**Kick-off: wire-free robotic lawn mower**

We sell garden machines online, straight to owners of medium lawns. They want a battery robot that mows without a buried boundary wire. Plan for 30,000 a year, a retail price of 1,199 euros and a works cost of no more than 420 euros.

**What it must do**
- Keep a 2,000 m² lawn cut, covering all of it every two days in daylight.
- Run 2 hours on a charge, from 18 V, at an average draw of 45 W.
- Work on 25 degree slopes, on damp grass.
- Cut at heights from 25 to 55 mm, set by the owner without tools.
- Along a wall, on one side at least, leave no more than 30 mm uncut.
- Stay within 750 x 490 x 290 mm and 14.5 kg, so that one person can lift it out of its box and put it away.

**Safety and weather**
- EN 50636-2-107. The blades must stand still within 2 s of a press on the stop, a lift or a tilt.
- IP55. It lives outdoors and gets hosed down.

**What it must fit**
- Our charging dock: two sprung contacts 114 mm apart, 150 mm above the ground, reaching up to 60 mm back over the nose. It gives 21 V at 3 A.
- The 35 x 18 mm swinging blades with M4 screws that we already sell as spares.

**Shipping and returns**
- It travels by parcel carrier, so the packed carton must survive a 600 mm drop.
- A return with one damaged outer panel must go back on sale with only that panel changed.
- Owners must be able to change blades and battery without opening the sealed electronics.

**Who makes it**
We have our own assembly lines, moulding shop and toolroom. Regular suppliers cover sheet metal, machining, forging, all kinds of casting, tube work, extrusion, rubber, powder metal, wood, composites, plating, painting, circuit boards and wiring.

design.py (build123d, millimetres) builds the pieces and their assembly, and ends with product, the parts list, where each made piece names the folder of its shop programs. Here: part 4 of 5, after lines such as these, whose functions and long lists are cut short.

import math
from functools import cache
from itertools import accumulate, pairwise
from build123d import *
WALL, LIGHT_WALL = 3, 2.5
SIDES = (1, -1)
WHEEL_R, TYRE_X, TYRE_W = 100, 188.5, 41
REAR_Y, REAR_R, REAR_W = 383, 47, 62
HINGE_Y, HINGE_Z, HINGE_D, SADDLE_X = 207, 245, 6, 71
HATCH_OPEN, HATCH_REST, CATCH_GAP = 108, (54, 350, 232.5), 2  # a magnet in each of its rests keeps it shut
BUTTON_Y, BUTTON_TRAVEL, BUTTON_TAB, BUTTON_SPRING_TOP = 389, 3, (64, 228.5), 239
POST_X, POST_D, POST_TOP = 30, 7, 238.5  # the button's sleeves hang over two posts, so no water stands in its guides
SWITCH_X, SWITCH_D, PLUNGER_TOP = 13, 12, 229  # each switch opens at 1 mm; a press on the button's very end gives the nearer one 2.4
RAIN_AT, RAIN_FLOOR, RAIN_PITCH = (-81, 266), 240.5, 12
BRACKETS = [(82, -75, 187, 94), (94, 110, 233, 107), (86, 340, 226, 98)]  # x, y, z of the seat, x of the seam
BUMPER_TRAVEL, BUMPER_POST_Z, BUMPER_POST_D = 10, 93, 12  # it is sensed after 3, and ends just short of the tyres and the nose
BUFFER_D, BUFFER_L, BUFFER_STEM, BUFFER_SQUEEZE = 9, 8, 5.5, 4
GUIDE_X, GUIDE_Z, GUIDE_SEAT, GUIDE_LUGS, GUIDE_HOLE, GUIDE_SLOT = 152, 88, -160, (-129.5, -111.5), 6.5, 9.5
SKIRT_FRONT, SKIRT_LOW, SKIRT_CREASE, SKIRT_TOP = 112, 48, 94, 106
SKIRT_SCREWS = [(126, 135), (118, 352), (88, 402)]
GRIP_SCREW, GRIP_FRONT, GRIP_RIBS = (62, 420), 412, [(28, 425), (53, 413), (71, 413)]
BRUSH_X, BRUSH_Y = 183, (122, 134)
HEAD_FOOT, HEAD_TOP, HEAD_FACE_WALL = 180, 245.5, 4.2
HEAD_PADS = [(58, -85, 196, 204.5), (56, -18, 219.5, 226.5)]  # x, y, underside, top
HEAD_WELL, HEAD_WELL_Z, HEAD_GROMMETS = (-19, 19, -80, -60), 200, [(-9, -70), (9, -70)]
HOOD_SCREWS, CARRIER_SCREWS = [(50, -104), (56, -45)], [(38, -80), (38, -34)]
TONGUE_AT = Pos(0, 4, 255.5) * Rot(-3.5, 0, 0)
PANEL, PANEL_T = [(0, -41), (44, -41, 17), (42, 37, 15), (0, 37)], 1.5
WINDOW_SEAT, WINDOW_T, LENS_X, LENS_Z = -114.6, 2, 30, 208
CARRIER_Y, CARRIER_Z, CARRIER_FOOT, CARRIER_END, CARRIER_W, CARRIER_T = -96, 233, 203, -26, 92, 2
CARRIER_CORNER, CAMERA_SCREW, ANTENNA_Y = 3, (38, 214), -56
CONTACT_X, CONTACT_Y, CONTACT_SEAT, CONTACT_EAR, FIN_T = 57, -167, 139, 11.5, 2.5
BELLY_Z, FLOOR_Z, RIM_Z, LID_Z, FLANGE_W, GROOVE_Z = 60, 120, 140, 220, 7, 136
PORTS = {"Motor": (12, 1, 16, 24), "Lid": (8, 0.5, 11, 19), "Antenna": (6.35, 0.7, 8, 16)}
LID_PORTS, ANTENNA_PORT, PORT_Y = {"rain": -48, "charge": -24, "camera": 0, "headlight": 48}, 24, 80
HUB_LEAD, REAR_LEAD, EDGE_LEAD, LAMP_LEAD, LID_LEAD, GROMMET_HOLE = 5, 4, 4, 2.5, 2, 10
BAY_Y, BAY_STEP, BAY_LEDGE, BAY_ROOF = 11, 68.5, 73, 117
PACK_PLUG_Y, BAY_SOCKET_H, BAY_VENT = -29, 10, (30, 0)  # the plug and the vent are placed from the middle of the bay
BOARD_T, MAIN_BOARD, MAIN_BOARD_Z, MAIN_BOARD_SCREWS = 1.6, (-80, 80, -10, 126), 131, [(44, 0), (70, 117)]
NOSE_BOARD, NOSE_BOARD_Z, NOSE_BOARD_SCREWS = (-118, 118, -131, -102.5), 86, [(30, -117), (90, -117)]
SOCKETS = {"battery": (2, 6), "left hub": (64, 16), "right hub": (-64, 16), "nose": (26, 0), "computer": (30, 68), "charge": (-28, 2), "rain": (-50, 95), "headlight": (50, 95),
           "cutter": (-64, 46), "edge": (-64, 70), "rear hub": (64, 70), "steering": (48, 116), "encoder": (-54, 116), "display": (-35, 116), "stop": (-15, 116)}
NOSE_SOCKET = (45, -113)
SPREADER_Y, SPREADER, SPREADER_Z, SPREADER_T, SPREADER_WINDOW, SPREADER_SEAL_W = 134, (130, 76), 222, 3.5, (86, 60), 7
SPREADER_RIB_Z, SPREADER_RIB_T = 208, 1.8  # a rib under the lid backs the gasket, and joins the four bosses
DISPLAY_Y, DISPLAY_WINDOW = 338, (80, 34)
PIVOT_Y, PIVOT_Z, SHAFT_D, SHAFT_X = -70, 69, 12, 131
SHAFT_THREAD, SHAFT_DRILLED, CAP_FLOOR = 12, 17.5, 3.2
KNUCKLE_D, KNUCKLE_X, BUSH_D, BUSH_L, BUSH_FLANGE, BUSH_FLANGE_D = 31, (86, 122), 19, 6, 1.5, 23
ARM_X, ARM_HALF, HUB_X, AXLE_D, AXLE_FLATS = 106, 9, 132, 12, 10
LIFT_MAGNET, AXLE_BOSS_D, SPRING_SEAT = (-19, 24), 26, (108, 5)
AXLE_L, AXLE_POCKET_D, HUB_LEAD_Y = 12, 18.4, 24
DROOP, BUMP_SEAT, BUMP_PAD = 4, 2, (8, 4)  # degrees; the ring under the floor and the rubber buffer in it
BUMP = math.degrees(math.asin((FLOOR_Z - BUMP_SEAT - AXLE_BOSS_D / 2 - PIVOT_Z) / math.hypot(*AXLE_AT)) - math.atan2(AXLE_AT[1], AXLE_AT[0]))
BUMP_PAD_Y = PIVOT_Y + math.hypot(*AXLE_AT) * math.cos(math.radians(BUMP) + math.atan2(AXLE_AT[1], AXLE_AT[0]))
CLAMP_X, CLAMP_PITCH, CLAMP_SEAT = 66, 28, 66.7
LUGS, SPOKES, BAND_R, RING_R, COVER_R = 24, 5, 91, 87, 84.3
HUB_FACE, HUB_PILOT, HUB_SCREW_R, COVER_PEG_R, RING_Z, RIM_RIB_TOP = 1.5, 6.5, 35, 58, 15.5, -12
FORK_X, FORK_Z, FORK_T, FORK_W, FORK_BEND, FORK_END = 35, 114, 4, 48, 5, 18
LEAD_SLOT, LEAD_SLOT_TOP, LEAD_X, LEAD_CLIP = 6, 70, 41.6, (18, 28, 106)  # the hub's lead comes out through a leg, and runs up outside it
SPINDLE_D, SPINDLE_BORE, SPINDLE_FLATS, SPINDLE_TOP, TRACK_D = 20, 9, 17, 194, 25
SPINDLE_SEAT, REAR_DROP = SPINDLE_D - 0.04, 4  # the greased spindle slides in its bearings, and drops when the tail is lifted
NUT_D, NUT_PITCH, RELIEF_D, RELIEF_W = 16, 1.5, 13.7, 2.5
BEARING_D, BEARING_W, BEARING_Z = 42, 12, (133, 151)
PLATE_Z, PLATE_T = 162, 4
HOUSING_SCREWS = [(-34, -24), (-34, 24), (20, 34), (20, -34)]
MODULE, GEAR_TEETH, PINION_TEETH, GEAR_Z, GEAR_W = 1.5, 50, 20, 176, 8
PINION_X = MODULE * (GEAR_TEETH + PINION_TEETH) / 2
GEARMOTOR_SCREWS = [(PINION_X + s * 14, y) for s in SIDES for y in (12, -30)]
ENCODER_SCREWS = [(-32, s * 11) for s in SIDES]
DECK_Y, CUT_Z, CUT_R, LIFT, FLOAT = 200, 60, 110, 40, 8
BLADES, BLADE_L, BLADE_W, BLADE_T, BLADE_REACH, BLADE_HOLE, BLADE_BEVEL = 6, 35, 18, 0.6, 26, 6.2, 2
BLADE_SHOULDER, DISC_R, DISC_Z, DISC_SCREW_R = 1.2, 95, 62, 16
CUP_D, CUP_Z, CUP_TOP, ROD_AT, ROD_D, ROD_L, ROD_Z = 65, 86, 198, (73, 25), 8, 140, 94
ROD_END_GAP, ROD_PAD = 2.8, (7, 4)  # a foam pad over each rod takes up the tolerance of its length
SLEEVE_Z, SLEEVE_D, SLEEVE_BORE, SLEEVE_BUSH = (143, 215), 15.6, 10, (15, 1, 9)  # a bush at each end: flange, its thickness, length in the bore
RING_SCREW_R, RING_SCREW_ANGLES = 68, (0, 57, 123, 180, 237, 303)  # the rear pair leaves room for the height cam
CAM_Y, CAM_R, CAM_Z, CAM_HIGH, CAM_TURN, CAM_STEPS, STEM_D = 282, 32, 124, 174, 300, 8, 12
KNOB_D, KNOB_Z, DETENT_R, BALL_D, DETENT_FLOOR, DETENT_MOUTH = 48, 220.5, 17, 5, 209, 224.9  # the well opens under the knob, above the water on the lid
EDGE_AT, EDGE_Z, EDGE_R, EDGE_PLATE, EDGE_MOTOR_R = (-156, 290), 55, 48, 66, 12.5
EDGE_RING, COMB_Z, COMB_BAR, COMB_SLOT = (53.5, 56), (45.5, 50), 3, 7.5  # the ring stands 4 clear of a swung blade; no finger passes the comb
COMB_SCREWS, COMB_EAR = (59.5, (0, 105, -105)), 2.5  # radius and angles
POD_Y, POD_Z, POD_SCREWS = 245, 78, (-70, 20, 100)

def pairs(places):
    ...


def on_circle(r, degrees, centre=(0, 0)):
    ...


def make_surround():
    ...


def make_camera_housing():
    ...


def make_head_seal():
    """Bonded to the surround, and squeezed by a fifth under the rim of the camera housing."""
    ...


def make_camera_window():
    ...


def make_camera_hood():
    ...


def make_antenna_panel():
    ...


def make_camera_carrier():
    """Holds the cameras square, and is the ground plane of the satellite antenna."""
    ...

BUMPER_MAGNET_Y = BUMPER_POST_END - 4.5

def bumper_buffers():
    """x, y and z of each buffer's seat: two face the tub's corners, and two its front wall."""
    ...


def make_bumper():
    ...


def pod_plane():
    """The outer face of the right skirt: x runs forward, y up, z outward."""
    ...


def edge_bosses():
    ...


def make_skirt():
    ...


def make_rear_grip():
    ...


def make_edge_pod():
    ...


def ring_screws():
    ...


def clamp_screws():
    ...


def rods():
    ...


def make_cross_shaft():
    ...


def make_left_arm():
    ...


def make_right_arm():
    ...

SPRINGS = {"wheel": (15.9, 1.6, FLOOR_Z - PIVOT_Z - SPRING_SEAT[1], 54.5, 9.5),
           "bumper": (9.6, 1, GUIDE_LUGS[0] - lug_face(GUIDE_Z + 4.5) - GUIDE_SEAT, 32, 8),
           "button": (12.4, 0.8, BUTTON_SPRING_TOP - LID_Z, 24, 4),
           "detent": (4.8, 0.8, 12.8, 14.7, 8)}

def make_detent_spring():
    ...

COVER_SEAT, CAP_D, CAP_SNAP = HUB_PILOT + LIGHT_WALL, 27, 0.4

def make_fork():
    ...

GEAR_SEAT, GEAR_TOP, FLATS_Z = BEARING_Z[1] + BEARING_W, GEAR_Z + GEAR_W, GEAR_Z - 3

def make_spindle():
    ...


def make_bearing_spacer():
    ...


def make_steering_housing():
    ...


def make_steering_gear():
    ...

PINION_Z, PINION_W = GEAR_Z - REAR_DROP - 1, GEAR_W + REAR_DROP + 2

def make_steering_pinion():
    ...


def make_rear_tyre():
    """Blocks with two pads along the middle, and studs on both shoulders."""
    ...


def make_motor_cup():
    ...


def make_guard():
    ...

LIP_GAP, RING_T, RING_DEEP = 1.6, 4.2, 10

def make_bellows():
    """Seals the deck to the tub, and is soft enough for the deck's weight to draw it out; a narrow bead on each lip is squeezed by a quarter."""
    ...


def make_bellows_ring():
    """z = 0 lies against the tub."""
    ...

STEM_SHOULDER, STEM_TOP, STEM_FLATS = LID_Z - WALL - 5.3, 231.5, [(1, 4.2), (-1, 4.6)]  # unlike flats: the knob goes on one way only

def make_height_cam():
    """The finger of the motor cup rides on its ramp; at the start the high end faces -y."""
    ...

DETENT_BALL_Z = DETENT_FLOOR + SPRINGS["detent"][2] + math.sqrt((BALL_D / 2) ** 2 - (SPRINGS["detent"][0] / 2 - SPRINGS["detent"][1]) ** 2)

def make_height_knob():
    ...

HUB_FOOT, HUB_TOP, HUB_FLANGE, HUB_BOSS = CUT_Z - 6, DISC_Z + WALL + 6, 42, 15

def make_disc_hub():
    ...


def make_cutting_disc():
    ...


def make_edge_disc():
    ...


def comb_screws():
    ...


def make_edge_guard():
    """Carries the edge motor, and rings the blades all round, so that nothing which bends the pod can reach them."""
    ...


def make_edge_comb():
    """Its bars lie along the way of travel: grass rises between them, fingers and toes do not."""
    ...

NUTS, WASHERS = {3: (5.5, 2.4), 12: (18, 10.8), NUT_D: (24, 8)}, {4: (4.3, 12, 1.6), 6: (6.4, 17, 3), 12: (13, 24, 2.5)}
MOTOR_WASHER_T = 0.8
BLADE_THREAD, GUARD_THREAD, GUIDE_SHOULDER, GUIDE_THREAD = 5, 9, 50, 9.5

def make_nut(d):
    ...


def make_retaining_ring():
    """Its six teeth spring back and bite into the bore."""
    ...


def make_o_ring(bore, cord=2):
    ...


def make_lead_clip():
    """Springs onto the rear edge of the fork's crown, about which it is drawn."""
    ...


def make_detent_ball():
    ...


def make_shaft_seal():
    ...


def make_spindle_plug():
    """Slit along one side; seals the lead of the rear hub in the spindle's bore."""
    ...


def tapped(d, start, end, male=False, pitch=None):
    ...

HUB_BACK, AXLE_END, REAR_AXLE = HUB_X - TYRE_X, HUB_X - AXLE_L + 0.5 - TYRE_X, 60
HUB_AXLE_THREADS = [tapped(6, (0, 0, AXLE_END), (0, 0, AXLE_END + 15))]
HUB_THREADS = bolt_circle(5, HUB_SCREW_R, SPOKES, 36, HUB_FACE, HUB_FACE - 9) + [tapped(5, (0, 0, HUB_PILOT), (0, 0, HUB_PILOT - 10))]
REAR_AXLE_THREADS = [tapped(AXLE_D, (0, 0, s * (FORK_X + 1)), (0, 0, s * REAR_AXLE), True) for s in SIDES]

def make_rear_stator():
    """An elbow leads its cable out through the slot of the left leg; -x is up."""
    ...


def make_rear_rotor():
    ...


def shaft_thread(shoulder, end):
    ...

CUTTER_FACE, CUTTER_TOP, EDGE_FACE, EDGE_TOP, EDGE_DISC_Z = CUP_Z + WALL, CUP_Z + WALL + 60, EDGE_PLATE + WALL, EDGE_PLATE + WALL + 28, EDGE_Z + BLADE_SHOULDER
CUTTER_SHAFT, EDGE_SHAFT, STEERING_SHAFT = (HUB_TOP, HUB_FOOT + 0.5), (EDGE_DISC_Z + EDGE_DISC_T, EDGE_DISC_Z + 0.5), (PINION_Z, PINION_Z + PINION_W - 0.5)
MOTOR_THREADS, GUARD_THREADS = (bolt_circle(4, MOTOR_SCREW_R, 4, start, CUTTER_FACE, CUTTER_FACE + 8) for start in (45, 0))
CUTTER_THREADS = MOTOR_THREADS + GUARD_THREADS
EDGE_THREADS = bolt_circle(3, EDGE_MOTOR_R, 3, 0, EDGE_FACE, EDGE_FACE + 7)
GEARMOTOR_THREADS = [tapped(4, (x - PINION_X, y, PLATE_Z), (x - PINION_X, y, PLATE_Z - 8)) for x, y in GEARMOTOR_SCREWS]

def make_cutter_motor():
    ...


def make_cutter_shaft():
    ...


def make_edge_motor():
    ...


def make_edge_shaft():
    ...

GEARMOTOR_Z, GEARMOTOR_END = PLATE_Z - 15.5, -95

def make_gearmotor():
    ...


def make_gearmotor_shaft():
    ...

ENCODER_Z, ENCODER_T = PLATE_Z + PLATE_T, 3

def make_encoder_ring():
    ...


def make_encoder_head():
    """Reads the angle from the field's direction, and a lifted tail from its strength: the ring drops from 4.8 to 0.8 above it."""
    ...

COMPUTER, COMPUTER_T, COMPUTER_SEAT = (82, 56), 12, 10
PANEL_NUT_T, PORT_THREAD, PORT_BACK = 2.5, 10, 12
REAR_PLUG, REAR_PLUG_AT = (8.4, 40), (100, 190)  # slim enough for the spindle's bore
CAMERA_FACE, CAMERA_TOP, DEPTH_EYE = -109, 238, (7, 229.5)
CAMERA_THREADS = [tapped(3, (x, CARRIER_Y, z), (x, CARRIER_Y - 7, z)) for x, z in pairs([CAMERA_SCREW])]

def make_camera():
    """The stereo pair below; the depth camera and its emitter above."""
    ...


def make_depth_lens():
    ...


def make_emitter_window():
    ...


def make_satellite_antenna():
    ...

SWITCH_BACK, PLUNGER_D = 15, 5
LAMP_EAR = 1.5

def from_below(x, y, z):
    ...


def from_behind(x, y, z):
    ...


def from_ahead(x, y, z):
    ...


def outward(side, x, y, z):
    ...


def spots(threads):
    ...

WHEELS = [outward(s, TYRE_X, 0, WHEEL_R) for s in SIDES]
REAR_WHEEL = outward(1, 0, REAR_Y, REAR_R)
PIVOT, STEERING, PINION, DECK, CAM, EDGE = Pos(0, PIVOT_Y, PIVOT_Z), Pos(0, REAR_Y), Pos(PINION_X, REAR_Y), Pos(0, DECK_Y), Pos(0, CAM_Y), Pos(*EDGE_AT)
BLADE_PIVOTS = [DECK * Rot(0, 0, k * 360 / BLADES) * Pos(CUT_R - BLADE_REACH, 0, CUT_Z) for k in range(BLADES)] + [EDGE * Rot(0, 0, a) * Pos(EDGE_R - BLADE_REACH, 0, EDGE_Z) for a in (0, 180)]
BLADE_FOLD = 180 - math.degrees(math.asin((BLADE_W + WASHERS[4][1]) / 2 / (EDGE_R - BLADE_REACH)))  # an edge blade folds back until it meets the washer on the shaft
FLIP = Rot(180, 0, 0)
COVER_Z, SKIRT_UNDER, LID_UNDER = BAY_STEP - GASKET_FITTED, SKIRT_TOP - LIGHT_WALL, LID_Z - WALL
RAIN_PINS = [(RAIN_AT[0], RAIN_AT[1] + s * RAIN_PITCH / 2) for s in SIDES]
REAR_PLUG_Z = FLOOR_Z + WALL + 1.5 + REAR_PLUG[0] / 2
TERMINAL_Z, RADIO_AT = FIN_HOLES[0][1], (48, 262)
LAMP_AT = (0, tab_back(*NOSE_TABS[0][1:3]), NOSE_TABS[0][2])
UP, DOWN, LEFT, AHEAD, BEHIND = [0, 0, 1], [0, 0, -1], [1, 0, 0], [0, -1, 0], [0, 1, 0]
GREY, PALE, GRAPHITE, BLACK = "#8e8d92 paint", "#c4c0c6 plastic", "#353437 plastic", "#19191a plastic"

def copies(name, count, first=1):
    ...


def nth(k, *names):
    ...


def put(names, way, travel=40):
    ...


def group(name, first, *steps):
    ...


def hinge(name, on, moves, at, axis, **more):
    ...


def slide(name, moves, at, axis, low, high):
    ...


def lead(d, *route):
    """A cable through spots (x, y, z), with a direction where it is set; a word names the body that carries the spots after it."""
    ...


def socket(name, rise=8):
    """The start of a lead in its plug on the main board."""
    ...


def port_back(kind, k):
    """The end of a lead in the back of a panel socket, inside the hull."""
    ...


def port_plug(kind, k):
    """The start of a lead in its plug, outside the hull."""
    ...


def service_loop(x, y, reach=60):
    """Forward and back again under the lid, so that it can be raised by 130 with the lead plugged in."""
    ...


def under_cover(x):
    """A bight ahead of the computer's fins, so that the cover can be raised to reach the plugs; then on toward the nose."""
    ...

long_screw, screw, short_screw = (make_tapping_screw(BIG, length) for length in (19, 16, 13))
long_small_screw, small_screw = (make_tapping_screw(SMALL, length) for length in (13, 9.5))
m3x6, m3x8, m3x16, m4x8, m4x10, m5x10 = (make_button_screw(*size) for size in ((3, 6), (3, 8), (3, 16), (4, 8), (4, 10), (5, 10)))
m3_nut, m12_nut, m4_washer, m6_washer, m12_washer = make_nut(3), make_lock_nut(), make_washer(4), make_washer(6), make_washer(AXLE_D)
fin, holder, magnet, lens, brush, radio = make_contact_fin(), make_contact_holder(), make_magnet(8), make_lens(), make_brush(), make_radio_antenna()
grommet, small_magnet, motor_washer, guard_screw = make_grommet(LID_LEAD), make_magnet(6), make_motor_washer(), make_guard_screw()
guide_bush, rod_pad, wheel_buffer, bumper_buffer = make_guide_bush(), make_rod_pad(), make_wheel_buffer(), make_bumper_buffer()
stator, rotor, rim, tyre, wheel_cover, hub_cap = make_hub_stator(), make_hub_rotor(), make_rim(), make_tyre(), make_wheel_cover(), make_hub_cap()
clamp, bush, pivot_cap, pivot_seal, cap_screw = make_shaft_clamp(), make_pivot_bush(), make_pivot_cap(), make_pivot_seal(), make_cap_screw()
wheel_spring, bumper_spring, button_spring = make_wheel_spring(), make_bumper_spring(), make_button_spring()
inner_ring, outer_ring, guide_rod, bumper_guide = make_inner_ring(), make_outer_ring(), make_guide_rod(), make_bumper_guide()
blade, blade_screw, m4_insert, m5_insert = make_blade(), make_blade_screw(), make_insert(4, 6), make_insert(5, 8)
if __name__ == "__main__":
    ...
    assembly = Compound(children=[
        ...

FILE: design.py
        Pos() * make_surround(),  # Surround-1
        *[from_below(x, y, z - WALL) * small_screw for x, y, z, _ in pairs(BRACKETS)],  # Surround screw
        *[Pos(x, y, RAIN_FLOOR) * m3x8 for x, y in RAIN_PINS],  # Rain electrode
        *[from_below(x, y, RAIN_FLOOR - LIGHT_WALL) * m3_nut for x, y in RAIN_PINS],  # Electrode nut
        *[Pos(x, y, HEAD_WELL_Z - WALL) * grommet for x, y in HEAD_GROMMETS],  # Head grommet
        Pos() * make_head_seal(),  # Head seal-1
        Pos() * make_camera_housing(),  # Camera housing-1
        *[from_below(x, y, z) * long_screw for x, y, z, _ in pairs(HEAD_PADS)],  # Head screw
        Pos() * make_camera_window(),  # Camera window-1
        Pos() * make_camera_hood(),  # Camera hood-1
        *[from_below(x, y, HEAD_TOP - LIGHT_WALL) * small_screw for x, y in pairs(HOOD_SCREWS)],  # Hood screw
        TONGUE_AT * Pos(0, 0, -PANEL_T) * make_antenna_panel(),  # Antenna panel-1
        Pos() * make_camera_carrier(),  # Camera carrier-1
        *[from_below(x, y, CARRIER_Z - CARRIER_T) * small_screw for x, y in pairs(CARRIER_SCREWS)],  # Carrier screw
        Pos() * make_camera(),  # Camera-1
        *[from_ahead(s * LENS_X, CAMERA_FACE, LENS_Z) * lens for s in SIDES],  # Lens
        from_ahead(-DEPTH_EYE[0], CAMERA_FACE - 1.5, DEPTH_EYE[1]) * make_depth_lens(),  # Depth lens-1
        from_ahead(DEPTH_EYE[0], CAMERA_FACE - 1.5, DEPTH_EYE[1]) * make_emitter_window(),  # Emitter window-1
        *[from_behind(x, CARRIER_Y + CARRIER_T, z) * m3x8 for x, z in pairs([CAMERA_SCREW])],  # Camera screw
        Pos(0, ANTENNA_Y, CARRIER_Z) * make_satellite_antenna(),  # Satellite antenna-1
        Pos() * make_bumper(),  # Bumper-1
        from_behind(0, BUMPER_MAGNET_Y, BUMPER_POST_Z) * magnet,  # Bumper magnet-1
        from_behind(0, BUMPER_MAGNET_Y + 3, BUMPER_POST_Z) * make_retaining_ring(),  # Magnet clip-1
        *[from_behind(s * GUIDE_X, GUIDE_SEAT, GUIDE_Z) * m5_insert for s in SIDES],  # Bumper insert
        *[from_behind(s * GUIDE_X, GUIDE_SEAT, GUIDE_Z) * bumper_spring for s in SIDES],  # Bumper spring
        *[from_behind(s * GUIDE_X, GUIDE_SEAT + GUIDE_SHOULDER, GUIDE_Z) * bumper_guide for s in SIDES],  # Bumper guide
        *[from_behind(*at) * bumper_buffer for at in bumper_buffers()],  # Bumper buffer
        Pos() * make_rear_grip(),  # Rear grip-1
        *[from_below(x, y, FLOOR_Z - WALL) * short_screw for x, y in pairs([GRIP_SCREW])],  # Grip screw
        Pos() * make_skirt(),  # Skirt-1
        *[from_below(x, y, SKIRT_UNDER) * screw for x, y in pairs(SKIRT_SCREWS)],  # Skirt screw
        *[Pos(s * BRUSH_X, 0, SKIRT_UNDER) * brush for s in SIDES],  # Wheel brush
        *[Pos(s * BRUSH_X, y, SKIRT_TOP) * small_screw for s in SIDES for y in BRUSH_Y],  # Brush screw
        pod_plane().location * make_edge_pod(),  # Edge pod-1
        *[pod_plane().location * from_below(-u, 0, -LIGHT_WALL) * long_small_screw for u in POD_SCREWS],  # Pod screw
        PIVOT * Rot(0, 90, 0) * make_cross_shaft(),  # Cross shaft-1
        *[Pos(s * CLAMP_X, PIVOT_Y, CLAMP_SEAT) * clamp for s in SIDES],  # Shaft clamp
        *[from_below(x, y, CLAMP_SEAT - WALL) * short_screw for x, y in clamp_screws()],  # Clamp screw
        PIVOT * make_left_arm(),  # Left arm-1
        PIVOT * make_right_arm(),  # Right arm-1
        *[outward(s, KNUCKLE_X[0], PIVOT_Y, PIVOT_Z) * bush for s in SIDES],  # Inner bush
        *[outward(s, KNUCKLE_X[1], PIVOT_Y, PIVOT_Z) * FLIP * bush for s in SIDES],  # Outer bush
        *[PIVOT * outward(s, ARM_X - 3, *LIFT_MAGNET) * magnet for s in SIDES],  # Lift magnet
        *[outward(s, SHAFT_X, PIVOT_Y, PIVOT_Z) * pivot_cap for s in SIDES],  # Pivot cap
        *[outward(s, KNUCKLE_X[1], PIVOT_Y, PIVOT_Z) * pivot_seal for s in SIDES],  # Pivot seal
        *[outward(s, SHAFT_X + CAP_FLOOR, PIVOT_Y, PIVOT_Z) * m6_washer for s in SIDES],  # Pivot washer
        *[outward(s, SHAFT_X + CAP_FLOOR + WASHERS[6][2], PIVOT_Y, PIVOT_Z) * cap_screw for s in SIDES],  # Pivot screw
        *[PIVOT * Pos(s * ARM_X, *SPRING_SEAT) * wheel_spring for s in SIDES],  # Wheel spring
        *[Pos(s * ARM_X, BUMP_PAD_Y, FLOOR_Z) * wheel_buffer for s in SIDES],  # Wheel buffer
        *[place * stator for place in WHEELS],  # Hub stator
        *[place * rotor for place in WHEELS],  # Hub rotor
        *[place * from_below(0, 0, HUB_BACK - AXLE_L) * m6_washer for place in WHEELS],  # Axle washer
        *[place * from_below(0, 0, HUB_BACK - AXLE_L - WASHERS[6][2]) * cap_screw for place in WHEELS],  # Axle screw
        *[place * rim for place in WHEELS],  # Rim
        *[place * tyre for place in WHEELS],  # Tyre
        *[place * Pos(x, y, HUB_FACE + WALL) * m5x10 for place in WHEELS for x, y in spots(HUB_THREADS[:SPOKES])],  # Rim screw
        *[place * wheel_cover for place in WHEELS],  # Wheel cover
        *[place * Pos(0, 0, COVER_SEAT) * m5x10 for place in WHEELS],  # Cover screw
        *[place * hub_cap for place in WHEELS],  # Hub cap
        STEERING * Pos(0, 0, FLOOR_Z + WALL - 0.75) * make_o_ring(44),  # Housing seal-1
        STEERING * make_steering_housing(),  # Steering housing-1
        *[STEERING * Pos(x, y, PLATE_Z + PLATE_T) * long_screw for x, y in HOUSING_SCREWS],  # Housing screw

        *[STEERING * Pos(0, 0, z) * outer_ring for z in BEARING_Z],  # Outer ring
        *[STEERING * Pos(0, 0, z) * inner_ring for z in BEARING_Z],  # Inner ring
        STEERING * Pos(0, 0, BEARING_Z[0] + BEARING_W) * make_bearing_spacer(),  # Bearing spacer-1
        STEERING * Pos(0, 0, FLOOR_Z + WALL) * make_shaft_seal(),  # Shaft seal-1
        STEERING * make_spindle(),  # Spindle-1
        STEERING * make_fork(),  # Fork-1
        STEERING * make_lead_clip(),  # Lead clip-1
        STEERING * make_steering_gear(),  # Steering gear-1
        STEERING * Pos(0, 0, GEAR_TOP) * make_nut(NUT_D),  # Spindle nut-1
        STEERING * Pos(0, 0, SPINDLE_TOP - 1) * make_spindle_plug(),  # Spindle plug-1
        STEERING * make_encoder_ring(),  # Encoder ring-1
        STEERING * make_encoder_head(),  # Encoder head-1
        *[STEERING * Pos(x, y, ENCODER_Z + ENCODER_T) * m3x8 for x, y in ENCODER_SCREWS],  # Encoder screw
        PINION * make_gearmotor(),  # Gearmotor-1
        PINION * make_gearmotor_shaft(),  # Gearmotor shaft-1
        *[STEERING * Pos(x, y, PLATE_Z + PLATE_T) * m4x10 for x, y in GEARMOTOR_SCREWS],  # Gearmotor screw
        PINION * Pos(0, 0, PINION_Z) * make_steering_pinion(),  # Steering pinion-1
        PINION * Pos(0, 0, PINION_Z + PINION_W) * m4_washer,  # Pinion washer-1
        PINION * Pos(0, 0, PINION_Z + PINION_W + WASHERS[4][2]) * m4x10,  # Pinion screw-1
        REAR_WHEEL * make_rear_stator(),  # Rear stator-1
        REAR_WHEEL * make_rear_rotor(),  # Rear rotor-1
        REAR_WHEEL * make_rear_tyre(),  # Rear tyre-1
        *[outward(s, FORK_X + FORK_T, REAR_Y, REAR_R) * m12_washer for s in SIDES],  # Fork washer
        *[outward(s, FORK_X + FORK_T + WASHERS[AXLE_D][2], REAR_Y, REAR_R) * m12_nut for s in SIDES],  # Fork nut
        *[Pos(x, y, ROD_Z) * guide_rod for x, y in rods()],  # Guide rod
        *[Pos(x, y, ROD_Z + ROD_L + ROD_END_GAP) * rod_pad for x, y in rods()],  # Rod pad
        CAM * make_height_cam(),  # Height cam-1
        CAM * Pos(0, 0, STEM_SHOULDER + 1.7) * make_o_ring(STEM_D),  # Stem seal-1
        CAM * make_height_knob(),  # Height knob-1
        CAM * Pos(0, 0, STEM_TOP + LIGHT_WALL) * screw,  # Knob screw-1
        CAM * Pos(0, DETENT_R, DETENT_FLOOR) * make_detent_spring(),  # Detent spring-1
        CAM * Pos(0, DETENT_R, DETENT_BALL_Z) * make_detent_ball(),  # Detent ball-1
        DECK * make_motor_cup(),  # Motor cup-1
        *[place * guide_bush for x, y in rods() for place in (from_below(x, y, SLEEVE_Z[0]), Pos(x, y, SLEEVE_Z[1]))],  # Guide bush
        DECK * Pos(0, 0, CUTTER_FACE - 0.75) * make_o_ring(48),  # Motor seal-1
        DECK * make_cutter_motor(),  # Cutter motor-1
        DECK * make_cutter_shaft(),  # Cutter shaft-1
        DECK * make_bellows(),  # Bellows-1
        DECK * Pos(0, 0, FLOOR_Z) * make_bellows_ring(),  # Bellows ring-1
        *[from_below(x, y, FLOOR_Z - RING_T) * short_screw for x, y in ring_screws()],  # Ring screw
        DECK * make_guard(),  # Guard-1
        *[DECK * from_below(x, y, CUP_Z - WALL) * guard_screw for x, y in spots(GUARD_THREADS)],  # Guard screw
        *[DECK * from_below(x, y, CUP_Z) * motor_washer for x, y in spots(MOTOR_THREADS)],  # Motor washer
        *[DECK * from_below(x, y, CUP_Z - MOTOR_WASHER_T) * m4x10 for x, y in spots(MOTOR_THREADS)],  # Motor screw
        DECK * make_disc_hub(),  # Disc hub-1
        DECK * make_cutting_disc(),  # Cutting disc-1
        *[DECK * from_below(*on_circle(DISC_SCREW_R, 45 + 90 * k), DISC_Z) * m4x8 for k in range(4)],  # Disc screw
        *[place * from_below(0, 0, BLADE_SHOULDER) * m4_insert for place in BLADE_PIVOTS[:BLADES]],  # Blade insert
        *[place * blade for place in BLADE_PIVOTS],  # Blade
        *[place * FLIP * blade_screw for place in BLADE_PIVOTS],  # Blade screw
        *[place * from_below(0, 0, z) * m4_washer for place, z in ((DECK, HUB_FOOT), (EDGE, EDGE_DISC_Z))],  # Shaft washer
        *[place * from_below(0, 0, z - WASHERS[4][2]) * m4x10 for place, z in ((DECK, HUB_FOOT), (EDGE, EDGE_DISC_Z))],  # Shaft screw
        EDGE * make_edge_guard(),  # Edge guard-1
        *[from_below(x, y, EDGE_PLATE) * screw for x, y in edge_bosses()],  # Edge guard screw
        EDGE * make_edge_motor(),  # Edge motor-1
        EDGE * make_edge_shaft(),  # Edge shaft-1
        *[EDGE * from_below(x, y, EDGE_PLATE) * m3x8 for x, y in spots(EDGE_THREADS)],  # Edge motor screw
        EDGE * Pos(0, 0, EDGE_DISC_Z) * make_edge_disc(),  # Edge disc-1
        EDGE * make_edge_comb(),  # Edge comb-1
        *[EDGE * from_below(x, y, COMB_Z[1] - COMB_EAR) * small_screw for x, y in comb_screws()],  # Comb screw
    ])

    made = {  # material, finish
        "Tub": ("PC-ABS", "#8a868b plastic"), "Lid": ("PC-ABS", GRAPHITE), "Lid seal": ("silicone", "black rubber"),
        "Battery strap": ("galvanised steel DX51D", "zinc steel"), "Battery gasket": ("foam", "black rubber"), "Battery cover": ("PA6-GF30", BLACK),
        "Main board": ("FR4", "green plastic"), "Nose board": ("FR4", "green plastic"), "Heat spreader": ("aluminium A380", "black paint"), "Spreader gasket": ("foam", "black rubber"),
        "Stop button": ("PC-ABS", "#c9282a plastic"), "Hatch": ("PC", GRAPHITE), "Shell": ("ASA", GREY), "Nose panel": ("ASA", GREY), "Front trim": ("PC", PALE),
        "Rear band": ("ASA", GREY), "Contact fin": ("brass C260", "nickel"), "Contact holder": ("PC-ABS", BLACK), "Surround": ("ASA", GRAPHITE),
        "Head seal": ("rubber EPDM", "black rubber"), "Camera housing": ("ASA", BLACK), "Camera window": ("PC", "clear"), "Camera hood": ("ASA", GREY), "Antenna panel": ("ASA", GRAPHITE),
        "Camera carrier": ("aluminium 5052-H32", "aluminium"), "Bumper": ("PP", BLACK), "Rear grip": ("PP", BLACK), "Skirt": ("PP", BLACK), "Edge pod": ("PP", BLACK),
        "Cross shaft": ("stainless steel 303", "stainless steel"), "Shaft clamp": ("PA6-GF30", BLACK),
        "Left arm": ("aluminium A380", "aluminium"), "Right arm": ("aluminium A380", "aluminium"), "Pivot cap": ("acetal (POM)", "#77757a plastic"),
        "Rim": ("PA6-GF30", "#c8401c plastic"), "Tyre": ("TPE", "black rubber"), "Wheel cover": ("ASA", BLACK), "Hub cap": ("ASA", BLACK),
        "Steering housing": ("aluminium A380", "aluminium"), "Bearing spacer": ("mild steel S235", "steel"), "Spindle": ("mild steel S235", "black paint"),
        "Fork": ("mild steel S235", "black paint"), "Steering gear": ("PA6-GF30", BLACK), "Steering pinion": ("sintered steel", "steel"), "Rear tyre": ("rubber NR", "#333235 rubber"),
        "Height cam": ("acetal (POM)", "white plastic"), "Height knob": ("acetal (POM)", "#c8401c plastic"), "Motor cup": ("PA6-GF30", BLACK), "Bellows": ("rubber EPDM", "black rubber"),
        "Bellows ring": ("PA6-GF30", BLACK), "Guard": ("PP", BLACK), "Disc hub": ("sintered stainless steel", "stainless steel"), "Cutting disc": ("PA6-GF30", BLACK),
        "Blade": ("stainless steel 420", "stainless steel"), "Edge guard": ("PA6-GF30", BLACK), "Edge comb": ("PA6-GF30", BLACK), "Edge disc": ("sintered stainless steel", "stainless steel"),
        **{f"{name.title()} spring": ("stainless steel 304", "stainless steel") for name in SPRINGS}}
    standard = {
        "TAPPING 4.2x19": ["Head screw", "Housing screw"],
        "TAPPING 4.2x16": ["Lid screw", "Bay screw", "Skirt screw", "Knob screw", "Edge guard screw"],
        "TAPPING 4.2x13": ["Strap screw", "Spreader screw", "Tower screw", "Grip screw", "Clamp screw", "Ring screw"],
        "TAPPING 2.9x13": ["Nose screw", "Trim screw", "Pod screw"],
        "TAPPING 2.9x9.5": ["Main board screw", "Nose board screw", "Band screw", "Contact screw", "Surround screw", "Hood screw", "Carrier screw", "Brush screw", "Comb screw"],
        "ISO7380 M3x6": ["Terminal screw"], "ISO7380 M3x16": ["Computer screw"], "ISO7380 M3x8": ["Rain electrode", "Camera screw", "Encoder screw", "Edge motor screw"],
        "ISO7380 M4x8": ["Disc screw"], "ISO7380 M4x10": ["Gearmotor screw", "Pinion screw", "Shaft screw", "Motor screw"],
        "ISO7380 M5x10": ["Rim screw", "Cover screw"], "ISO4762 M6x16": ["Pivot screw", "Axle screw"], "FOOT 8x4": ["Wheel buffer"],
        "ISO4032 M3": ["Terminal nut", "Electrode nut"], "ISO7040 M12": ["Fork nut"], "ISO4035 M16x1.5": ["Spindle nut"],
        "ISO7089 M4": ["Motor washer"], "ISO7089 M12": ["Fork washer"],
        "INSERT M4x6": ["Blade insert"], "INSERT M5x8": ["Bumper insert"], "MAGNET 6x3": ["Hatch magnet", "Lid magnet"], "MAGNET 8x3": ["Bumper magnet", "Lift magnet"],
        "ORING 44x2": ["Housing seal"], "ORING 48x2": ["Motor seal"], "ORING 12x2": ["Stem seal"], f"ISO2338 {ROD_D}x{ROD_L}": ["Guide rod"], "BALL 5": ["Detent ball"], "BEARING 6004": ["Inner ring", "Outer ring"]}  # the bearings are of the 2RS type
    stainless = ("ISO7380", "ISO4762", "ISO4032", "ISO7089 M4", "BALL")
    hub_motor = "geared hub motor 18 V 25 W, sealed, with encoder, CAN driver and stop input, braking and holding electrically"
    rear_motor = "geared hub motor 18 V 15 W, sealed, with encoder, CAN driver and stop input, braking and holding electrically"
    gearmotor = "DC motor 18 V 12 W with worm gear, 1.3 N m at 40 rpm"
    cutter_motor = "brushless motor 18 V 70 W, sealed, with driver, stop input and electric brake"
    edge_motor = "brushless motor 18 V 20 W, sealed, with driver, stop input and electric brake"
    camera = "sealed stereo and time-of-flight camera module 5 V 1.5 W"
    stop_switch = "sealed panel push switch M12, IP67, normally closed, opens at 1 mm of 4, 2 N"
    switch_thread = [tapped(SWITCH_D, (0, 0, -1), (0, 0, -SWITCH_BACK), True, 0.75)]
    connectors = {"Motor": "M12 L-coded, 5 poles, 12 A", "Lid": "M8, 4 poles, 4 A", "Antenna": "SMA"}
    units = {  # name as sold, material, finish, grams, threads
        "Hub stator": (hub_motor, "steel", "zinc steel", 380, HUB_AXLE_THREADS), "Hub rotor": (hub_motor, "aluminium", "black paint", 320, HUB_THREADS),
        "Rear stator": (rear_motor, "steel", "zinc steel", 290, REAR_AXLE_THREADS), "Rear rotor": (rear_motor, "aluminium", "black paint", 260, []),
        "Gearmotor": (gearmotor, "steel", "zinc steel", 220, GEARMOTOR_THREADS), "Gearmotor shaft": (gearmotor, "steel", "steel", 20, shaft_thread(*STEERING_SHAFT)),
        "Cutter motor": (cutter_motor, "steel", "black paint", 520, CUTTER_THREADS), "Cutter shaft": (cutter_motor, "steel", "steel", 34, shaft_thread(*CUTTER_SHAFT)),
        "Edge motor": (edge_motor, "steel", "black paint", 115, EDGE_THREADS), "Edge shaft": (edge_motor, "steel", "steel", 13, shaft_thread(*EDGE_SHAFT)),
        "Battery": ("lithium-ion battery pack 18 V 6 Ah, ten 18650 cells of 3 Ah, with protection board, fuse, thermistor and plug", "ABS", BLACK, 640, []),
        "Battery socket": ("sealed socket for the battery pack, with leads, 4 poles, 30 A, IP67", "PA6", BLACK, 12, []),
        "Computer": ("vision and navigation computer module 5 V 6 W with satellite receiver, inertial unit and radios", "aluminium", "aluminium", 90, []),
        "Display": ("sealed display and keypad module 5 V 0.3 W", "PC", BLACK, 40, []),
        "Camera": (camera, "aluminium", BLACK, 60, CAMERA_THREADS), "Lens": (camera, "glass", "#1d4a58 plastic", 3, []),
        "Depth lens": (camera, "glass", "#1d4a58 plastic", 0.1, []), "Emitter window": (camera, "glass", "white plastic", 0.03, []),
        "Satellite antenna": ("active satellite patch antenna 35 x 35", "ceramic", "#b9a58a plastic", 28, []), "Radio antenna": ("self-adhesive radio antenna 50 x 16", "PET", BLACK, 1, []),
        "Stop switch": (stop_switch, "PA6", BLACK, 4, switch_thread), "Switch plunger": (stop_switch, "PA6", BLACK, 0.4, []),
        "Switch nut": ("panel nut M12 x 0.75", "brass", "nickel", 1.2, [tapped(SWITCH_D, (0, 0, 0), (0, 0, PANEL_NUT_T), pitch=0.75)]),
        "Headlight": ("LED light bar 5 V 1 W, potted", "PC", "white plastic", 8, []),
        "Encoder ring": ("magnet ring 48 x 36 x 3", "ferrite", GRAPHITE, 10, []), "Encoder head": ("three-axis Hall angle sensor 5 V, with a switched output for field strength", "PA6", BLACK, 4, []),
        "Wheel brush": ("tread brush with nylon bristles", "PP", BLACK, 6, []), "Battery pad": ("self-adhesive foam pad 60 x 20 x 3", "foam", "black rubber", 0.5, []),
        "Vent membrane": ("self-adhesive pressure vent on a polyester backing, 11 mm", "PET", BLACK, 0.1, []),  # the membrane on the backing is PTFE
        "Magnet clip": ("push-in retaining ring for a bore of 8 mm", "stainless steel", "stainless steel", 0.06, []),
        "Head grommet": (f"slit sealing grommet {GROMMET_HOLE} x {WALL} for a lead of {LID_LEAD} mm", "rubber EPDM", "black rubber", 0.6, []),
        **{name: entry for kind, (d, pitch, flats, _) in PORTS.items() for name, entry in {
            f"{kind} socket": (f"sealed panel socket with O-ring and leads, {connectors[kind]}, IP67", "brass", "nickel", round(d * d / 9), [tapped(d, (0, 0, -1), (0, 0, PORT_THREAD), True, pitch)]),
            f"{kind} socket nut": (f"panel nut {d} x {pitch}", "brass", "nickel", round(flats * flats / 120, 1), [tapped(d, (0, 0, 0), (0, 0, PANEL_NUT_T), pitch=pitch)]),
            f"{kind} plug": (f"sealed angled plug, moulded on its lead, {connectors[kind]}, IP67", "TPU", BLACK, round(d * d / 14), [tapped(d, (0, 0, PANEL_NUT_T + 1), (0, 0, PORT_THREAD), pitch=pitch)])}.items()},
        "Rear plug": ("keyed in-line plug and socket, 5 poles, 4 A", "TPU", BLACK, 4, []), "Plug clip": ("self-adhesive cable clip for 8 mm", "PA6", BLACK, 0.7, []),
        "Lead clip": (f"edge clip for a plate of {FORK_T} mm and a lead of {REAR_LEAD} mm", "stainless steel", "stainless steel", 1.2, []),
        "Guide bush": ("flanged self-lubricating polymer bush 8 x 10 x 10", "acetal (POM)", "#77757a plastic", 0.5, []),
        "Rod pad": ("self-adhesive foam pad, round, 7 x 4", "foam", "black rubber", 0.02, []),
        "Bumper buffer": (f"push-in rubber buffer {BUFFER_D} x {BUFFER_L} for a hole of {BUFFER_STEM} mm", "rubber EPDM", "black rubber", 0.7, []),
        "Guard screw": ("shoulder screw M4 with locking patch, shoulder 6 x 3", "stainless steel", "stainless steel", 2.4, [tapped(4, (0, 0, -WALL), (0, 0, -WALL - GUARD_THREAD), True)]),
        "Spindle plug": (f"slit sealing plug for a bore of {SPINDLE_BORE} mm and a lead of {REAR_LEAD} mm", "rubber EPDM", "black rubber", 0.6, []),
        "Shaft seal": ("shaft seal 25 x 42 x 7", "rubber NBR", "black rubber", 9, []), "Pivot seal": ("V-ring seal VS-20", "rubber NBR", "black rubber", 2, []),
        **{name: ("heavy washer DIN 7349 M4", "stainless steel", "stainless steel", 1.2, []) for name in ("Pinion washer", "Shaft washer")},
        **{name: ("heavy washer DIN 7349 M6", "stainless steel", "stainless steel", 4.6, []) for name in ("Pivot washer", "Axle washer")},
        "Blade screw": ("blade screw M4 with locking patch, shoulder 6 x 1.2", "stainless steel", "stainless steel", 2, [tapped(4, (0, 0, -BLADE_SHOULDER), (0, 0, -BLADE_SHOULDER - BLADE_THREAD), True)]),
        "Bumper guide": ("shoulder screw ISO 7379 6 x 50, M5", "stainless steel", "stainless steel", 15, [tapped(5, (0, 0, -GUIDE_SHOULDER), (0, 0, -GUIDE_SHOULDER - GUIDE_THREAD), True)])}
    pieces = {name: {"folder": name.lower().replace(" ", "_"), "material": material, "finish": finish} for name, (material, finish) in made.items()}
    pieces |= {name: {"folder": "pivot_bush", "material": "acetal (POM)", "finish": BLACK} for name in ("Inner bush", "Outer bush")}
    pieces |= {name: {"bought": size, **({"material": "stainless steel", "finish": "stainless steel"} if size.startswith(stainless) else {})} for size, names in standard.items() for name in names}
    pieces |= {name: {"bought": sold_as, "material": material, "finish": finish, "grams": grams, **({"threads": threads} if threads else {})} for name, (sold_as, material, finish, grams, threads) in units.items()}
    for name in ("Magnet clip", "Plug clip", "Lead clip"):
        pieces[name]["flexible"] = True

    hands = [(1, 1, "left"), (2, -1, "right")]
    blade_steps = lambda count, first: [put(copies("Blade", count, first), DOWN), put(copies("Blade screw", count, first), DOWN)]
    pod_way = list(pod_plane().z_dir)
    product = {
        "name": "Robotic lawn mower", "yearly": 30000, "pieces": pieces,
        "bodies": {
            "frame": ["Tub-1"],
            **{f"{hand} arm": [f"{hand.title()} arm-1", *nth(k, "Inner bush", "Outer bush", "Lift magnet", "Hub stator", "Axle washer", "Axle screw")] for k, s, hand in hands},
            **{f"{hand} wheel": nth(k, "Hub rotor", "Rim", "Tyre", "Wheel cover", "Cover screw", "Hub cap") + copies("Rim screw", SPOKES, 1 + (k - 1) * SPOKES) for k, s, hand in hands},
            "steering rings": ["Inner ring-2", "Bearing spacer-1", "Inner ring-1"],
            "fork": nth(1, "Spindle", "Fork", "Lead clip", "Steering gear", "Spindle nut", "Spindle plug", "Encoder ring", "Rear stator") + copies("Fork washer", 2) + copies("Fork nut", 2),
            "pinion": nth(1, "Gearmotor shaft", "Steering pinion", "Pinion washer", "Pinion screw"),
            "rear wheel": nth(1, "Rear rotor", "Rear tyre"),
            "knob": nth(1, "Height cam", "Height knob", "Knob screw"), "ball": ["Detent ball-1"],
            "deck": nth(1, "Motor cup", "Cutter motor", "Guard") + ["Motor seal-1", *copies("Motor washer", 4), *copies("Motor screw", 4), *copies("Guard screw", 4), *copies("Guide bush", 4)],
            "disc": nth(1, "Cutter shaft", "Disc hub", "Cutting disc", "Shaft washer", "Shaft screw") + copies("Disc screw", 4) + copies("Blade insert", BLADES) + copies("Blade screw", BLADES),
            "edge disc": nth(1, "Edge shaft", "Edge disc") + nth(2, "Shaft washer", "Shaft screw") + copies("Blade screw", 2, BLADES + 1),
            **{f"blade {k}": nth(k, "Blade") for k in range(1, BLADES + 3)},
            "hatch": ["Hatch-1", *copies("Hatch magnet", 2)], "button": ["Stop button-1"], **{f"{hand} plunger": nth(k, "Switch plunger") for k, s, hand in hands},
            "bumper": nth(1, "Bumper", "Bumper magnet", "Magnet clip") + copies("Bumper insert", 2) + copies("Bumper guide", 2) + copies("Bumper buffer", 4)},
        # Threads in metal, but for those of the lock nuts and blade screws, get a locking adhesive that no join names
        "joins": [
            *[[*nth(1, *pair), "glue"] for pair in (("Vent membrane", "Tub"), ("Battery socket", "Tub"), ("Battery pad", "Tub"), ("Display", "Lid"), ("Plug clip", "Tub"), ("Camera window", "Camera housing"),
                                                    ("Antenna panel", "Camera hood"), ("Satellite antenna", "Camera carrier"), ("Encoder ring", "Steering gear"), ("Head seal", "Surround"), ("Spreader gasket", "Lid"))],
            *[[f"Lift magnet-{k}", f"{hand.title()} arm-1", "glue"] for k, s, hand in hands],
            *[[copy, f"{host}-1", "glue"] for name, host in (("Wheel buffer", "Tub"), ("Radio antenna", "Lid"), ("Rod pad", "Lid"), ("Lid magnet", "Lid"), ("Hatch magnet", "Hatch")) for copy in copies(name, 2)],
            *[[*nth(1, *pair), "press"] for pair in (("Shaft seal", "Steering housing"), ("Spindle plug", "Spindle"))],
            *[[copy, f"{host}-1", "press"] for name, count, host in (("Outer ring", 2, "Steering housing"), ("Guide bush", 4, "Motor cup"), ("Bumper buffer", 4, "Bumper")) for copy in copies(name, count)],
            *[[f"{name}-{k}", f"{hand.title()} arm-1", "press"] for k, s, hand in hands for name in ("Inner bush", "Outer bush")],
            *[[copy, f"{host}-1", "press"] for name, count, host in (("Bumper insert", 2, "Bumper"), ("Blade insert", BLADES, "Cutting disc")) for copy in copies(name, count)],  # knurled and melted in
            ["Rear tyre-1", "Rear rotor-1", "press"], *[[*nth(k, "Pivot seal", "Pivot cap"), "press"] for k in (1, 2)],  # rubber that is stretched on
            *[[*nth(k, "Hub cap", "Wheel cover"), "snap"] for k in (1, 2)], *[[*nth(1, *pair), "clamp"] for pair in (("Magnet clip", "Bumper"), ("Plug clip", "Rear plug"), ("Lead clip", "Fork"))],
            *[[*nth(k, *pair), "overmould"] for k in (1, 2) for pair in (("Contact holder", "Contact fin"), ("Tyre", "Rim"))],
            ["Vent membrane-2", "Battery cover-1", "glue"], ["Spindle-1", "Fork-1", "weld"]],
        "joints": [
            *[hinge(f"{hand} suspension", "frame", f"{hand} arm", (s * ARM_X, PIVOT_Y, PIVOT_Z), LEFT, range=[-DROOP, BUMP], lifted=True) for k, s, hand in hands],  # 5 up and 5 down at the wheel
            *[hinge(f"{hand} wheel", f"{hand} arm", f"{hand} wheel", (s * TYRE_X, 0, WHEEL_R), LEFT) for k, s, hand in hands],
            hinge("steering", "frame", "steering rings", (0, REAR_Y, BEARING_Z[1]), UP, range=[-90, 90]),
            slide("rear lift", "fork", (0, REAR_Y, BEARING_Z[1]), DOWN, 0, REAR_DROP) | {"on": "steering rings", "lifted": True},
            hinge("pinion", "frame", "pinion", (PINION_X, REAR_Y, PINION_Z), UP),
            hinge("rear wheel", "fork", "rear wheel", (0, REAR_Y, REAR_R), LEFT),
            hinge("height knob", "frame", "knob", (0, CAM_Y, KNOB_Z), UP, range=[0, CAM_TURN], holds_by=["Detent ball-1", "Height knob-1"]),
            slide("detent", "ball", (0, CAM_Y + DETENT_R, DETENT_BALL_Z), UP, -1, 0),
            slide("deck", "deck", (0, DECK_Y, CUP_TOP), UP, -LIFT, FLOAT),
            hinge("cutting disc", "deck", "disc", (0, DECK_Y, DISC_Z), UP),
            hinge("edge disc", "frame", "edge disc", (*EDGE_AT, EDGE_DISC_Z), UP),
            *[hinge(f"blade {k}", "disc", f"blade {k}", place.position, UP) for k, place in enumerate(BLADE_PIVOTS[:BLADES], 1)],
            *[hinge(f"blade {k}", "edge disc", f"blade {k}", place.position, UP, range=[-BLADE_FOLD, BLADE_FOLD]) for k, place in enumerate(BLADE_PIVOTS[BLADES:], BLADES + 1)],
            hinge("hatch", "frame", "hatch", (0, HINGE_Y, HINGE_Z), LEFT, range=[0, HATCH_OPEN], holds_by="hand"),  # shut, its magnets hold it; open, it leans past upright
            slide("stop button", "button", (0, BUTTON_Y, LID_Z), DOWN, 0, BUTTON_TRAVEL),
            *[slide(f"{hand} switch", f"{hand} plunger", (s * SWITCH_X, BUTTON_Y, LID_Z), DOWN, 0, BUTTON_TRAVEL + 1) for k, s, hand in hands],
            slide("bumper", "bumper", (0, GUIDE_SEAT, GUIDE_Z), BEHIND, 0, BUMPER_TRAVEL)],
        "stops": [
            *[{"joint": f"{hand} suspension", "at": at, "between": [f"{hand.title()} arm-1", "Tub-1"]} for k, s, hand in hands for at in (-DROOP, BUMP)],
            {"joint": "rear lift", "at": 0, "between": ["Spindle-1", "Inner ring-1"]}, {"joint": "rear lift", "at": REAR_DROP, "between": ["Steering gear-1", "Inner ring-2"]},
            *[{"joint": joint, "at": at, "between": nth(1, a, b)} for joint, at, a, b in (
                ("height knob", 0, "Height cam", "Tub"), ("height knob", CAM_TURN, "Height cam", "Tub"), ("hatch", 0, "Hatch", "Lid"), ("hatch", HATCH_OPEN, "Hatch", "Surround"),
                ("stop button", 0, "Stop button", "Surround"), ("stop button", BUTTON_TRAVEL, "Stop button", "Lid"), ("bumper", 0, "Bumper guide", "Tub"), ("bumper", BUMPER_TRAVEL, "Bumper", "Tub"))]],
        "couples": [{"follows": "pinion", "drive": "steering", "ratio": -GEAR_TEETH / PINION_TEETH, "between": ["Steering pinion-1", "Steering gear-1"]}],
        "followers": [{"joint": "deck", "between": ["Motor cup-1", "Height cam-1"], "toward": -1}, {"joint": "detent", "between": ["Detent ball-1", "Height knob-1"], "toward": 1},
                      *[{"joint": f"{hand} switch", "between": [f"Switch plunger-{k}", "Stop button-1"], "toward": -1} for k, s, hand in hands]],
        "bends": [*[[f"Wheel buffer-{k}", f"{hand.title()} arm-1"] for k, s, hand in hands], *[[copy, "Tub-1"] for copy in copies("Bumper buffer", 4)]],
        "springs": [
            *[{"copy": f"Wheel spring-{k}", "from": [f"{hand} arm", [s * ARM_X, PIVOT_Y + SPRING_SEAT[0], PIVOT_Z + SPRING_SEAT[1]]], "to": ["frame", [s * ARM_X, PIVOT_Y + SPRING_SEAT[0], FLOOR_Z]]} for k, s, hand in hands],
            *[{"copy": f"Bumper spring-{k}", "from": ["bumper", [s * GUIDE_X, GUIDE_SEAT, GUIDE_Z]], "to": ["frame", [s * GUIDE_X, GUIDE_SEAT + SPRINGS["bumper"][2], GUIDE_Z]]} for k, s, hand in hands],
            *[{"copy": f"Button spring-{k}", "from": ["frame", [s * POST_X, BUTTON_Y, LID_Z]], "to": ["button", [s * POST_X, BUTTON_Y, BUTTON_SPRING_TOP]]} for k, s, hand in hands],
            {"copy": "Detent spring-1", "from": ["frame", [0, CAM_Y + DETENT_R, DETENT_FLOOR]], "to": ["ball", [0, CAM_Y + DETENT_R, DETENT_FLOOR + SPRINGS["detent"][2]]]},
            {"copy": "Bellows-1", "from": ["deck", [0, DECK_Y, CUP_Z]], "to": ["frame", [0, DECK_Y, FLOOR_Z]]}],
        "rolls": {"along": AHEAD, "wheels": [["left wheel", "Tyre-1"], ["right wheel", "Tyre-2"], ["rear wheel", "Rear tyre-1"]]},
        "drives": [
            *[{"joint": f"{hand} wheel", "by": nth(k, "Hub stator", "Hub rotor"), "rated": 3, "peak": 12, "speed": 258} for k, s, hand in hands],
            {"joint": "rear wheel", "by": nth(1, "Rear stator", "Rear rotor"), "rated": 1.5, "peak": 5, "speed": 549},
            {"joint": "steering", "by": nth(1, "Gearmotor", "Gearmotor shaft"), "rated": 3, "peak": 6, "speed": 90},
            {"joint": "cutting disc", "by": nth(1, "Cutter motor", "Cutter shaft"), "rated": 0.23, "peak": 0.5, "speed": 16800},
            {"joint": "edge disc", "by": nth(1, "Edge motor", "Edge shaft"), "rated": 0.05, "peak": 0.12, "speed": 21000}],
        # Rails, all from the main board:
        #   18 V, 25 A fuse: the pack, through a shunt. The motors draw 9 A at their ratings and 27 A if all peak at once; the controller reads the shunt, and slows them to hold 20 A.
        #   Charge, 21 V at 3 A from the two fins: through a 5 A fuse, a diode and a transistor, which the controller opens when the pack is full, or under 0 or over 45 C.
        #   The fins' voltage tells it that the mower has docked, and wakes the 5 V rail.
        #   18 V for the wheels and the steering, switched by the controller: fuses of 7 A for each front hub (5.6 at its peak, cores of 0.75 mm2), and 3 A for the rear hub
        #   (2.8, cores of 0.34 mm2) and the steering bridge (1.9).
        #   18 V for the cutters, through a transistor of their own: 10 A for the main one (8.5, cores of 1 mm2), 3 A for the edge one (2.7, cores of 0.34 mm2).
        #   5 V, 2 A: step-down converter, woken by the display's power key and held on by the controller, for the computer, cameras, display, headlight, sounder and angle sensor.
        #   3.3 V, 0.2 A: controller, CAN, tilt sensor, stop switches and nose board.
        # Stop: a gate gives GO only while both stop switches are closed and the controller says run; a press, a broken wire, a pulled plug, lift or tilt takes it away.
        # GO is wired to the stop input of all five brushless drivers. Without it they brake at once, the main disc within 1 s (0.27 N m s at 0.5 N m); 4 s later a timer
        # cuts the cutters' rail. The hubs keep their supply, to hold the mower on a slope. The sounder warns before the blades start, and on faults and theft.
        # The three hub motors have their drivers and encoders inside, and take 18 V, CAN and GO. Both cutter motors have their drivers inside, and take 18 V, GO,
        # a speed signal and a tachometer line. The steering motor hangs on the board's bridge, and its angle sensor on two inputs: angle, and rear lift.
        # The nose board's Hall sensors (bump, front lift) and the rain electrodes go to inputs; cameras and antennas go to the computer.
        # Lift: the rear wheel drops, or a front arm hangs 2 degrees lower than the slope and its rolling wheel's torque explain. On a slope that alone brings an arm
        # so near its stop, lift is also a wheel that loses half the pull which the slope asks, or an attitude that jumps by 5 degrees in half a second.
        # On such a climb the controller keeps the blades still, and starts them again only on the way down.
        "cables": [
            *[lead(4, *[(x, *spot[1:]) for spot in socket("battery")], (x, -6, 153, AHEAD), (x, BAY_Y + PACK_PLUG_Y, 141, DOWN),
                   (x, BAY_Y + PACK_PLUG_Y, BAY_ROOF + WALL + BAY_SOCKET_H, DOWN)) for x in (-4, 4)],

            *[lead(HUB_LEAD, *socket(f"{hand} hub"), (s * 76, 24, 158), (s * 97, 55, 158), port_back("Motor", k - 1)) for k, s, hand in hands],
            *[lead(HUB_LEAD, port_plug("Motor", k - 1), (s * 119, 105, 101, [s, 0, 0]), (s * 136, 88, 101, AHEAD),
                   f"{hand} arm", (s * 119, 40, WHEEL_R, AHEAD), (s * (HUB_X + 3), HUB_LEAD_Y, WHEEL_R, [s, 0, 0])) for k, s, hand in hands],  # the loop follows the arm
            lead(REAR_LEAD, *socket("rear hub"), (76, 84, 156), (98, 130, 144), (REAR_PLUG_AT[0], REAR_PLUG_AT[1] - REAR_PLUG[1] / 2, REAR_PLUG_Z, BEHIND)),
            lead(REAR_LEAD, (REAR_PLUG_AT[0], REAR_PLUG_AT[1] + REAR_PLUG[1] / 2, REAR_PLUG_Z, BEHIND), (100, 255, 150), (86, 315, 186), (42, 349, 199), (16, 354, 203, [-1, 0, 0]), (0, REAR_Y - 13, 208, BEHIND),
                 "fork", (0, REAR_Y, SPINDLE_TOP + 1, DOWN), (0, REAR_Y, FORK_Z + 1, DOWN), (0, REAR_Y + 12, 103, BEHIND), (LEAD_CLIP[0] - 5, REAR_Y + LEAD_CLIP[1], LEAD_CLIP[2], LEFT),
                 (LEAD_CLIP[0] + 8, REAR_Y + LEAD_CLIP[1], LEAD_CLIP[2], LEFT), (41, REAR_Y + 27.5, 96), (42.5, REAR_Y + 11, 86), (LEAD_X, REAR_Y, LEAD_SLOT_TOP - 2, DOWN)),
            lead(HUB_LEAD, *socket("cutter"), (-68, 64, 160), (-70, 130, 166), (-56, 172, 194), "deck", (-38, 184, 203.5, [4, 1, 0]), (-29, 186, 203.5, [4, 1, 0]), (-14, 190, 188, DOWN), (-14, 190, CUTTER_TOP, DOWN)),
            lead(EDGE_LEAD, *socket("edge"), (-74, 86, 157), (-102, 180, 148), (-100, 248, 148, BEHIND), port_back("Motor", 2)),
            lead(EDGE_LEAD, port_plug("Motor", 2), (-100, 307, 96, BEHIND), (-114, 321, 92, [-1, 0, 0]), (*on_circle(18, 35, EDGE_AT), EDGE_TOP - 10, [-10, -7, 0])),
            lead(3, *socket("steering"), (62, 138, 154), (84, 190, 150), (84, 244, 148), (PINION_X, REAR_Y + GEARMOTOR_END, GEARMOTOR_Z, BEHIND)),
            lead(2.5, *socket("encoder"), (-66, 138, 156), (-88, 200, 160), (-84, 310, 165), (-62, 372, 167.5), (-36, REAR_Y, ENCODER_Z + 1.5, LEFT)),
            # The leads to the lid have service loops
            lead(2.5, *socket("display"), *service_loop(*SOCKETS["display"]), (-62, 110, 182), (-86, 200, 180), (-76, 290, 186), (-40, 326, 192), (-25, DISPLAY_Y, LID_Z - 12, UP)),
            lead(2.5, *socket("stop"), *service_loop(*SOCKETS["stop"]), (-52, 110, 188), (-86, 190, 187), (-84, 300, 194), (-50, 358, 196), (-22, BUTTON_Y - 4, 193), (-SWITCH_X - 2, BUTTON_Y, LID_Z - SWITCH_BACK, UP)),
            lead(1.6, (2 - SWITCH_X, BUTTON_Y + 3, LID_Z - SWITCH_BACK, DOWN), (0, BUTTON_Y + 10, 199, LEFT), (SWITCH_X - 2, BUTTON_Y + 3, LID_Z - SWITCH_BACK, UP)),  # the two in series
            lead(4, *socket("computer"), *service_loop(*SOCKETS["computer"]), (30, 104, 192, BEHIND), (20, 120, SPREADER_Z - COMPUTER_T, UP)),
            *[lead(d, *socket(name), *service_loop(*SOCKETS[name], reach), (LID_PORTS[name], PORT_Y - 16, 190), port_back("Lid", list(LID_PORTS).index(name)))
              for name, d, reach in (("rain", LID_LEAD, 90), ("charge", 3, 24), ("headlight", LAMP_LEAD, 90))],
            *[lead(LID_LEAD, (x, 112, SPREADER_Z - COMPUTER_T, DOWN), (x, 96, 190, AHEAD), port_back(*port)) for x, port in ((0, ("Lid", 2)), (ANTENNA_PORT, ("Antenna", 0)))],
            *[lead(1.2, (s * 41, 150, 213, [s, 0, 0]), (s * 48, 167, SPREADER_RIB_Z - 2, BEHIND), (s * 48, 190, 211, BEHIND),
                   (s * 48, RADIO_AT[1] - 12, 211, BEHIND), (s * 48, RADIO_AT[1] - 6, LID_UNDER - 0.8, UP)) for s in SIDES],
            lead(3, *socket("nose"), (30, -30, 156), (40, -85, 135), (*NOSE_SOCKET, 100, DOWN), (*NOSE_SOCKET, NOSE_BOARD_Z + BOARD_T, DOWN)),
            # The cover's leads, from their plugs on the lid
            *[lead(LID_LEAD, port_plug("Lid", 1), *under_cover(LID_PORTS["charge"] + s), (-8 + 16 * s, -75, 181), (s * 20, -125, 163), (s * 22, -155, 151), (s * 32, -166, 136),
                   (s * (CONTACT_X - 4), CONTACT_Y, TERMINAL_Z, [s, 0, 0])) for s in SIDES],
            lead(LAMP_LEAD, port_plug("Lid", 3), *under_cover(LID_PORTS["headlight"] - 6), (34, -75, 181), (14, -125, 163), (10, -156, 150), (10, -166, 133), (10, LAMP_AT[1] + LAMP_EAR, LAMP_AT[2], AHEAD)),
            *[lead(LID_LEAD, port_plug("Lid", 0), (-52 - k, 30, 222), (-68, 14 - 2 * k, 214, [-1, 0, 0]), (-80 - 2 * k, 40, 220, BEHIND), (-78 - 2 * k, 110, 225), (-90 - 2 * k, 214, 225), (x - 4 * k, y - 22, 222), (x, y, RAIN_FLOOR - 8, UP))
              for k, (x, y) in enumerate(RAIN_PINS)],
            lead(LID_LEAD, port_plug("Lid", 2), *under_cover(LID_PORTS["camera"]), (-9, -58, 184), (*HEAD_GROMMETS[0], HEAD_WELL_Z - 5, UP), (*HEAD_GROMMETS[0], HEAD_WELL_Z + 3, UP),
                 (0, -86, CAMERA_SCREW[1], AHEAD), (0, CARRIER_Y, CAMERA_SCREW[1], AHEAD)),
            lead(LID_LEAD, port_plug("Antenna", 0), *under_cover(ANTENNA_PORT - 2), (12, -58, 184), (*HEAD_GROMMETS[1], HEAD_WELL_Z - 5, UP), (*HEAD_GROMMETS[1], HEAD_WELL_Z + 6, UP),
                 (0, ANTENNA_Y, CARRIER_Z - 5, UP), (0, ANTENNA_Y, CARRIER_Z, UP))],
        "order": [
            {"put": ["Tub-1"]}, put(copies("Guide rod", 2), UP, 110), put(copies("Motor socket", 3), UP), put(copies("Motor socket nut", 3), DOWN), put(copies("Wheel buffer", 2), DOWN),
            put("Plug clip-1", UP), put("Vent membrane-1", UP, 70), put("Battery socket-1", UP, 70), put("Rear grip-1", DOWN, 50), put(copies("Grip screw", 2), DOWN),
            # steering
            group("steering unit", "Steering housing-1", put(nth(2, "Outer ring", "Inner ring"), DOWN), put("Bearing spacer-1", DOWN), put(nth(1, "Outer ring", "Inner ring"), DOWN), put("Shaft seal-1", DOWN),
                  put(nth(1, "Gearmotor", "Gearmotor shaft"), DOWN), put(copies("Gearmotor screw", 4), UP), put("Encoder head-1", UP), put(copies("Encoder screw", 2), UP)),
            put("Housing seal-1", UP), put("@steering unit", UP, 60), put(copies("Housing screw", 4), UP),
            group("fork", "Fork-1", put("Spindle-1", UP)), put("@fork", DOWN, 130),
            group("gear", "Steering gear-1", put("Encoder ring-1", DOWN)), put("@gear", UP), put("Spindle nut-1", UP),
            put("Steering pinion-1", UP), put("Pinion washer-1", UP), put("Pinion screw-1", UP),
            group("rear wheel", nth(1, "Rear stator", "Rear rotor"), put("Rear tyre-1", LEFT, 100)), put("@rear wheel", DOWN, 70),
            *[put(name, (s, 0, 0)) for k, s, hand in hands for name in nth(k, "Fork washer", "Fork nut")], put("Lead clip-1", BEHIND, 14), put("Spindle plug-1", UP), put("Rear plug-1", UP),
            # deck
            group("cutter", "Motor cup-1", put(["Guide bush-1", "Guide bush-3"], DOWN), put(["Guide bush-2", "Guide bush-4"], UP), put("Motor seal-1", UP, 150),
                  put(nth(1, "Cutter motor", "Cutter shaft"), UP, 170), put(copies("Motor washer", 4), DOWN), put(copies("Motor screw", 4), DOWN)),
            put("Height cam-1", UP), put("@cutter", UP, 180),
            put("Bellows-1", DOWN, 70), put("Bellows ring-1", DOWN, 70), put(copies("Ring screw", len(RING_SCREW_ANGLES)), DOWN),
            # bumper and front suspension
            group("bumper", "Bumper-1", put(copies("Bumper insert", 2), BEHIND), put("Bumper magnet-1", BEHIND), put("Magnet clip-1", BEHIND), put(copies("Bumper buffer", 4), BEHIND)), put("@bumper", AHEAD, 60),
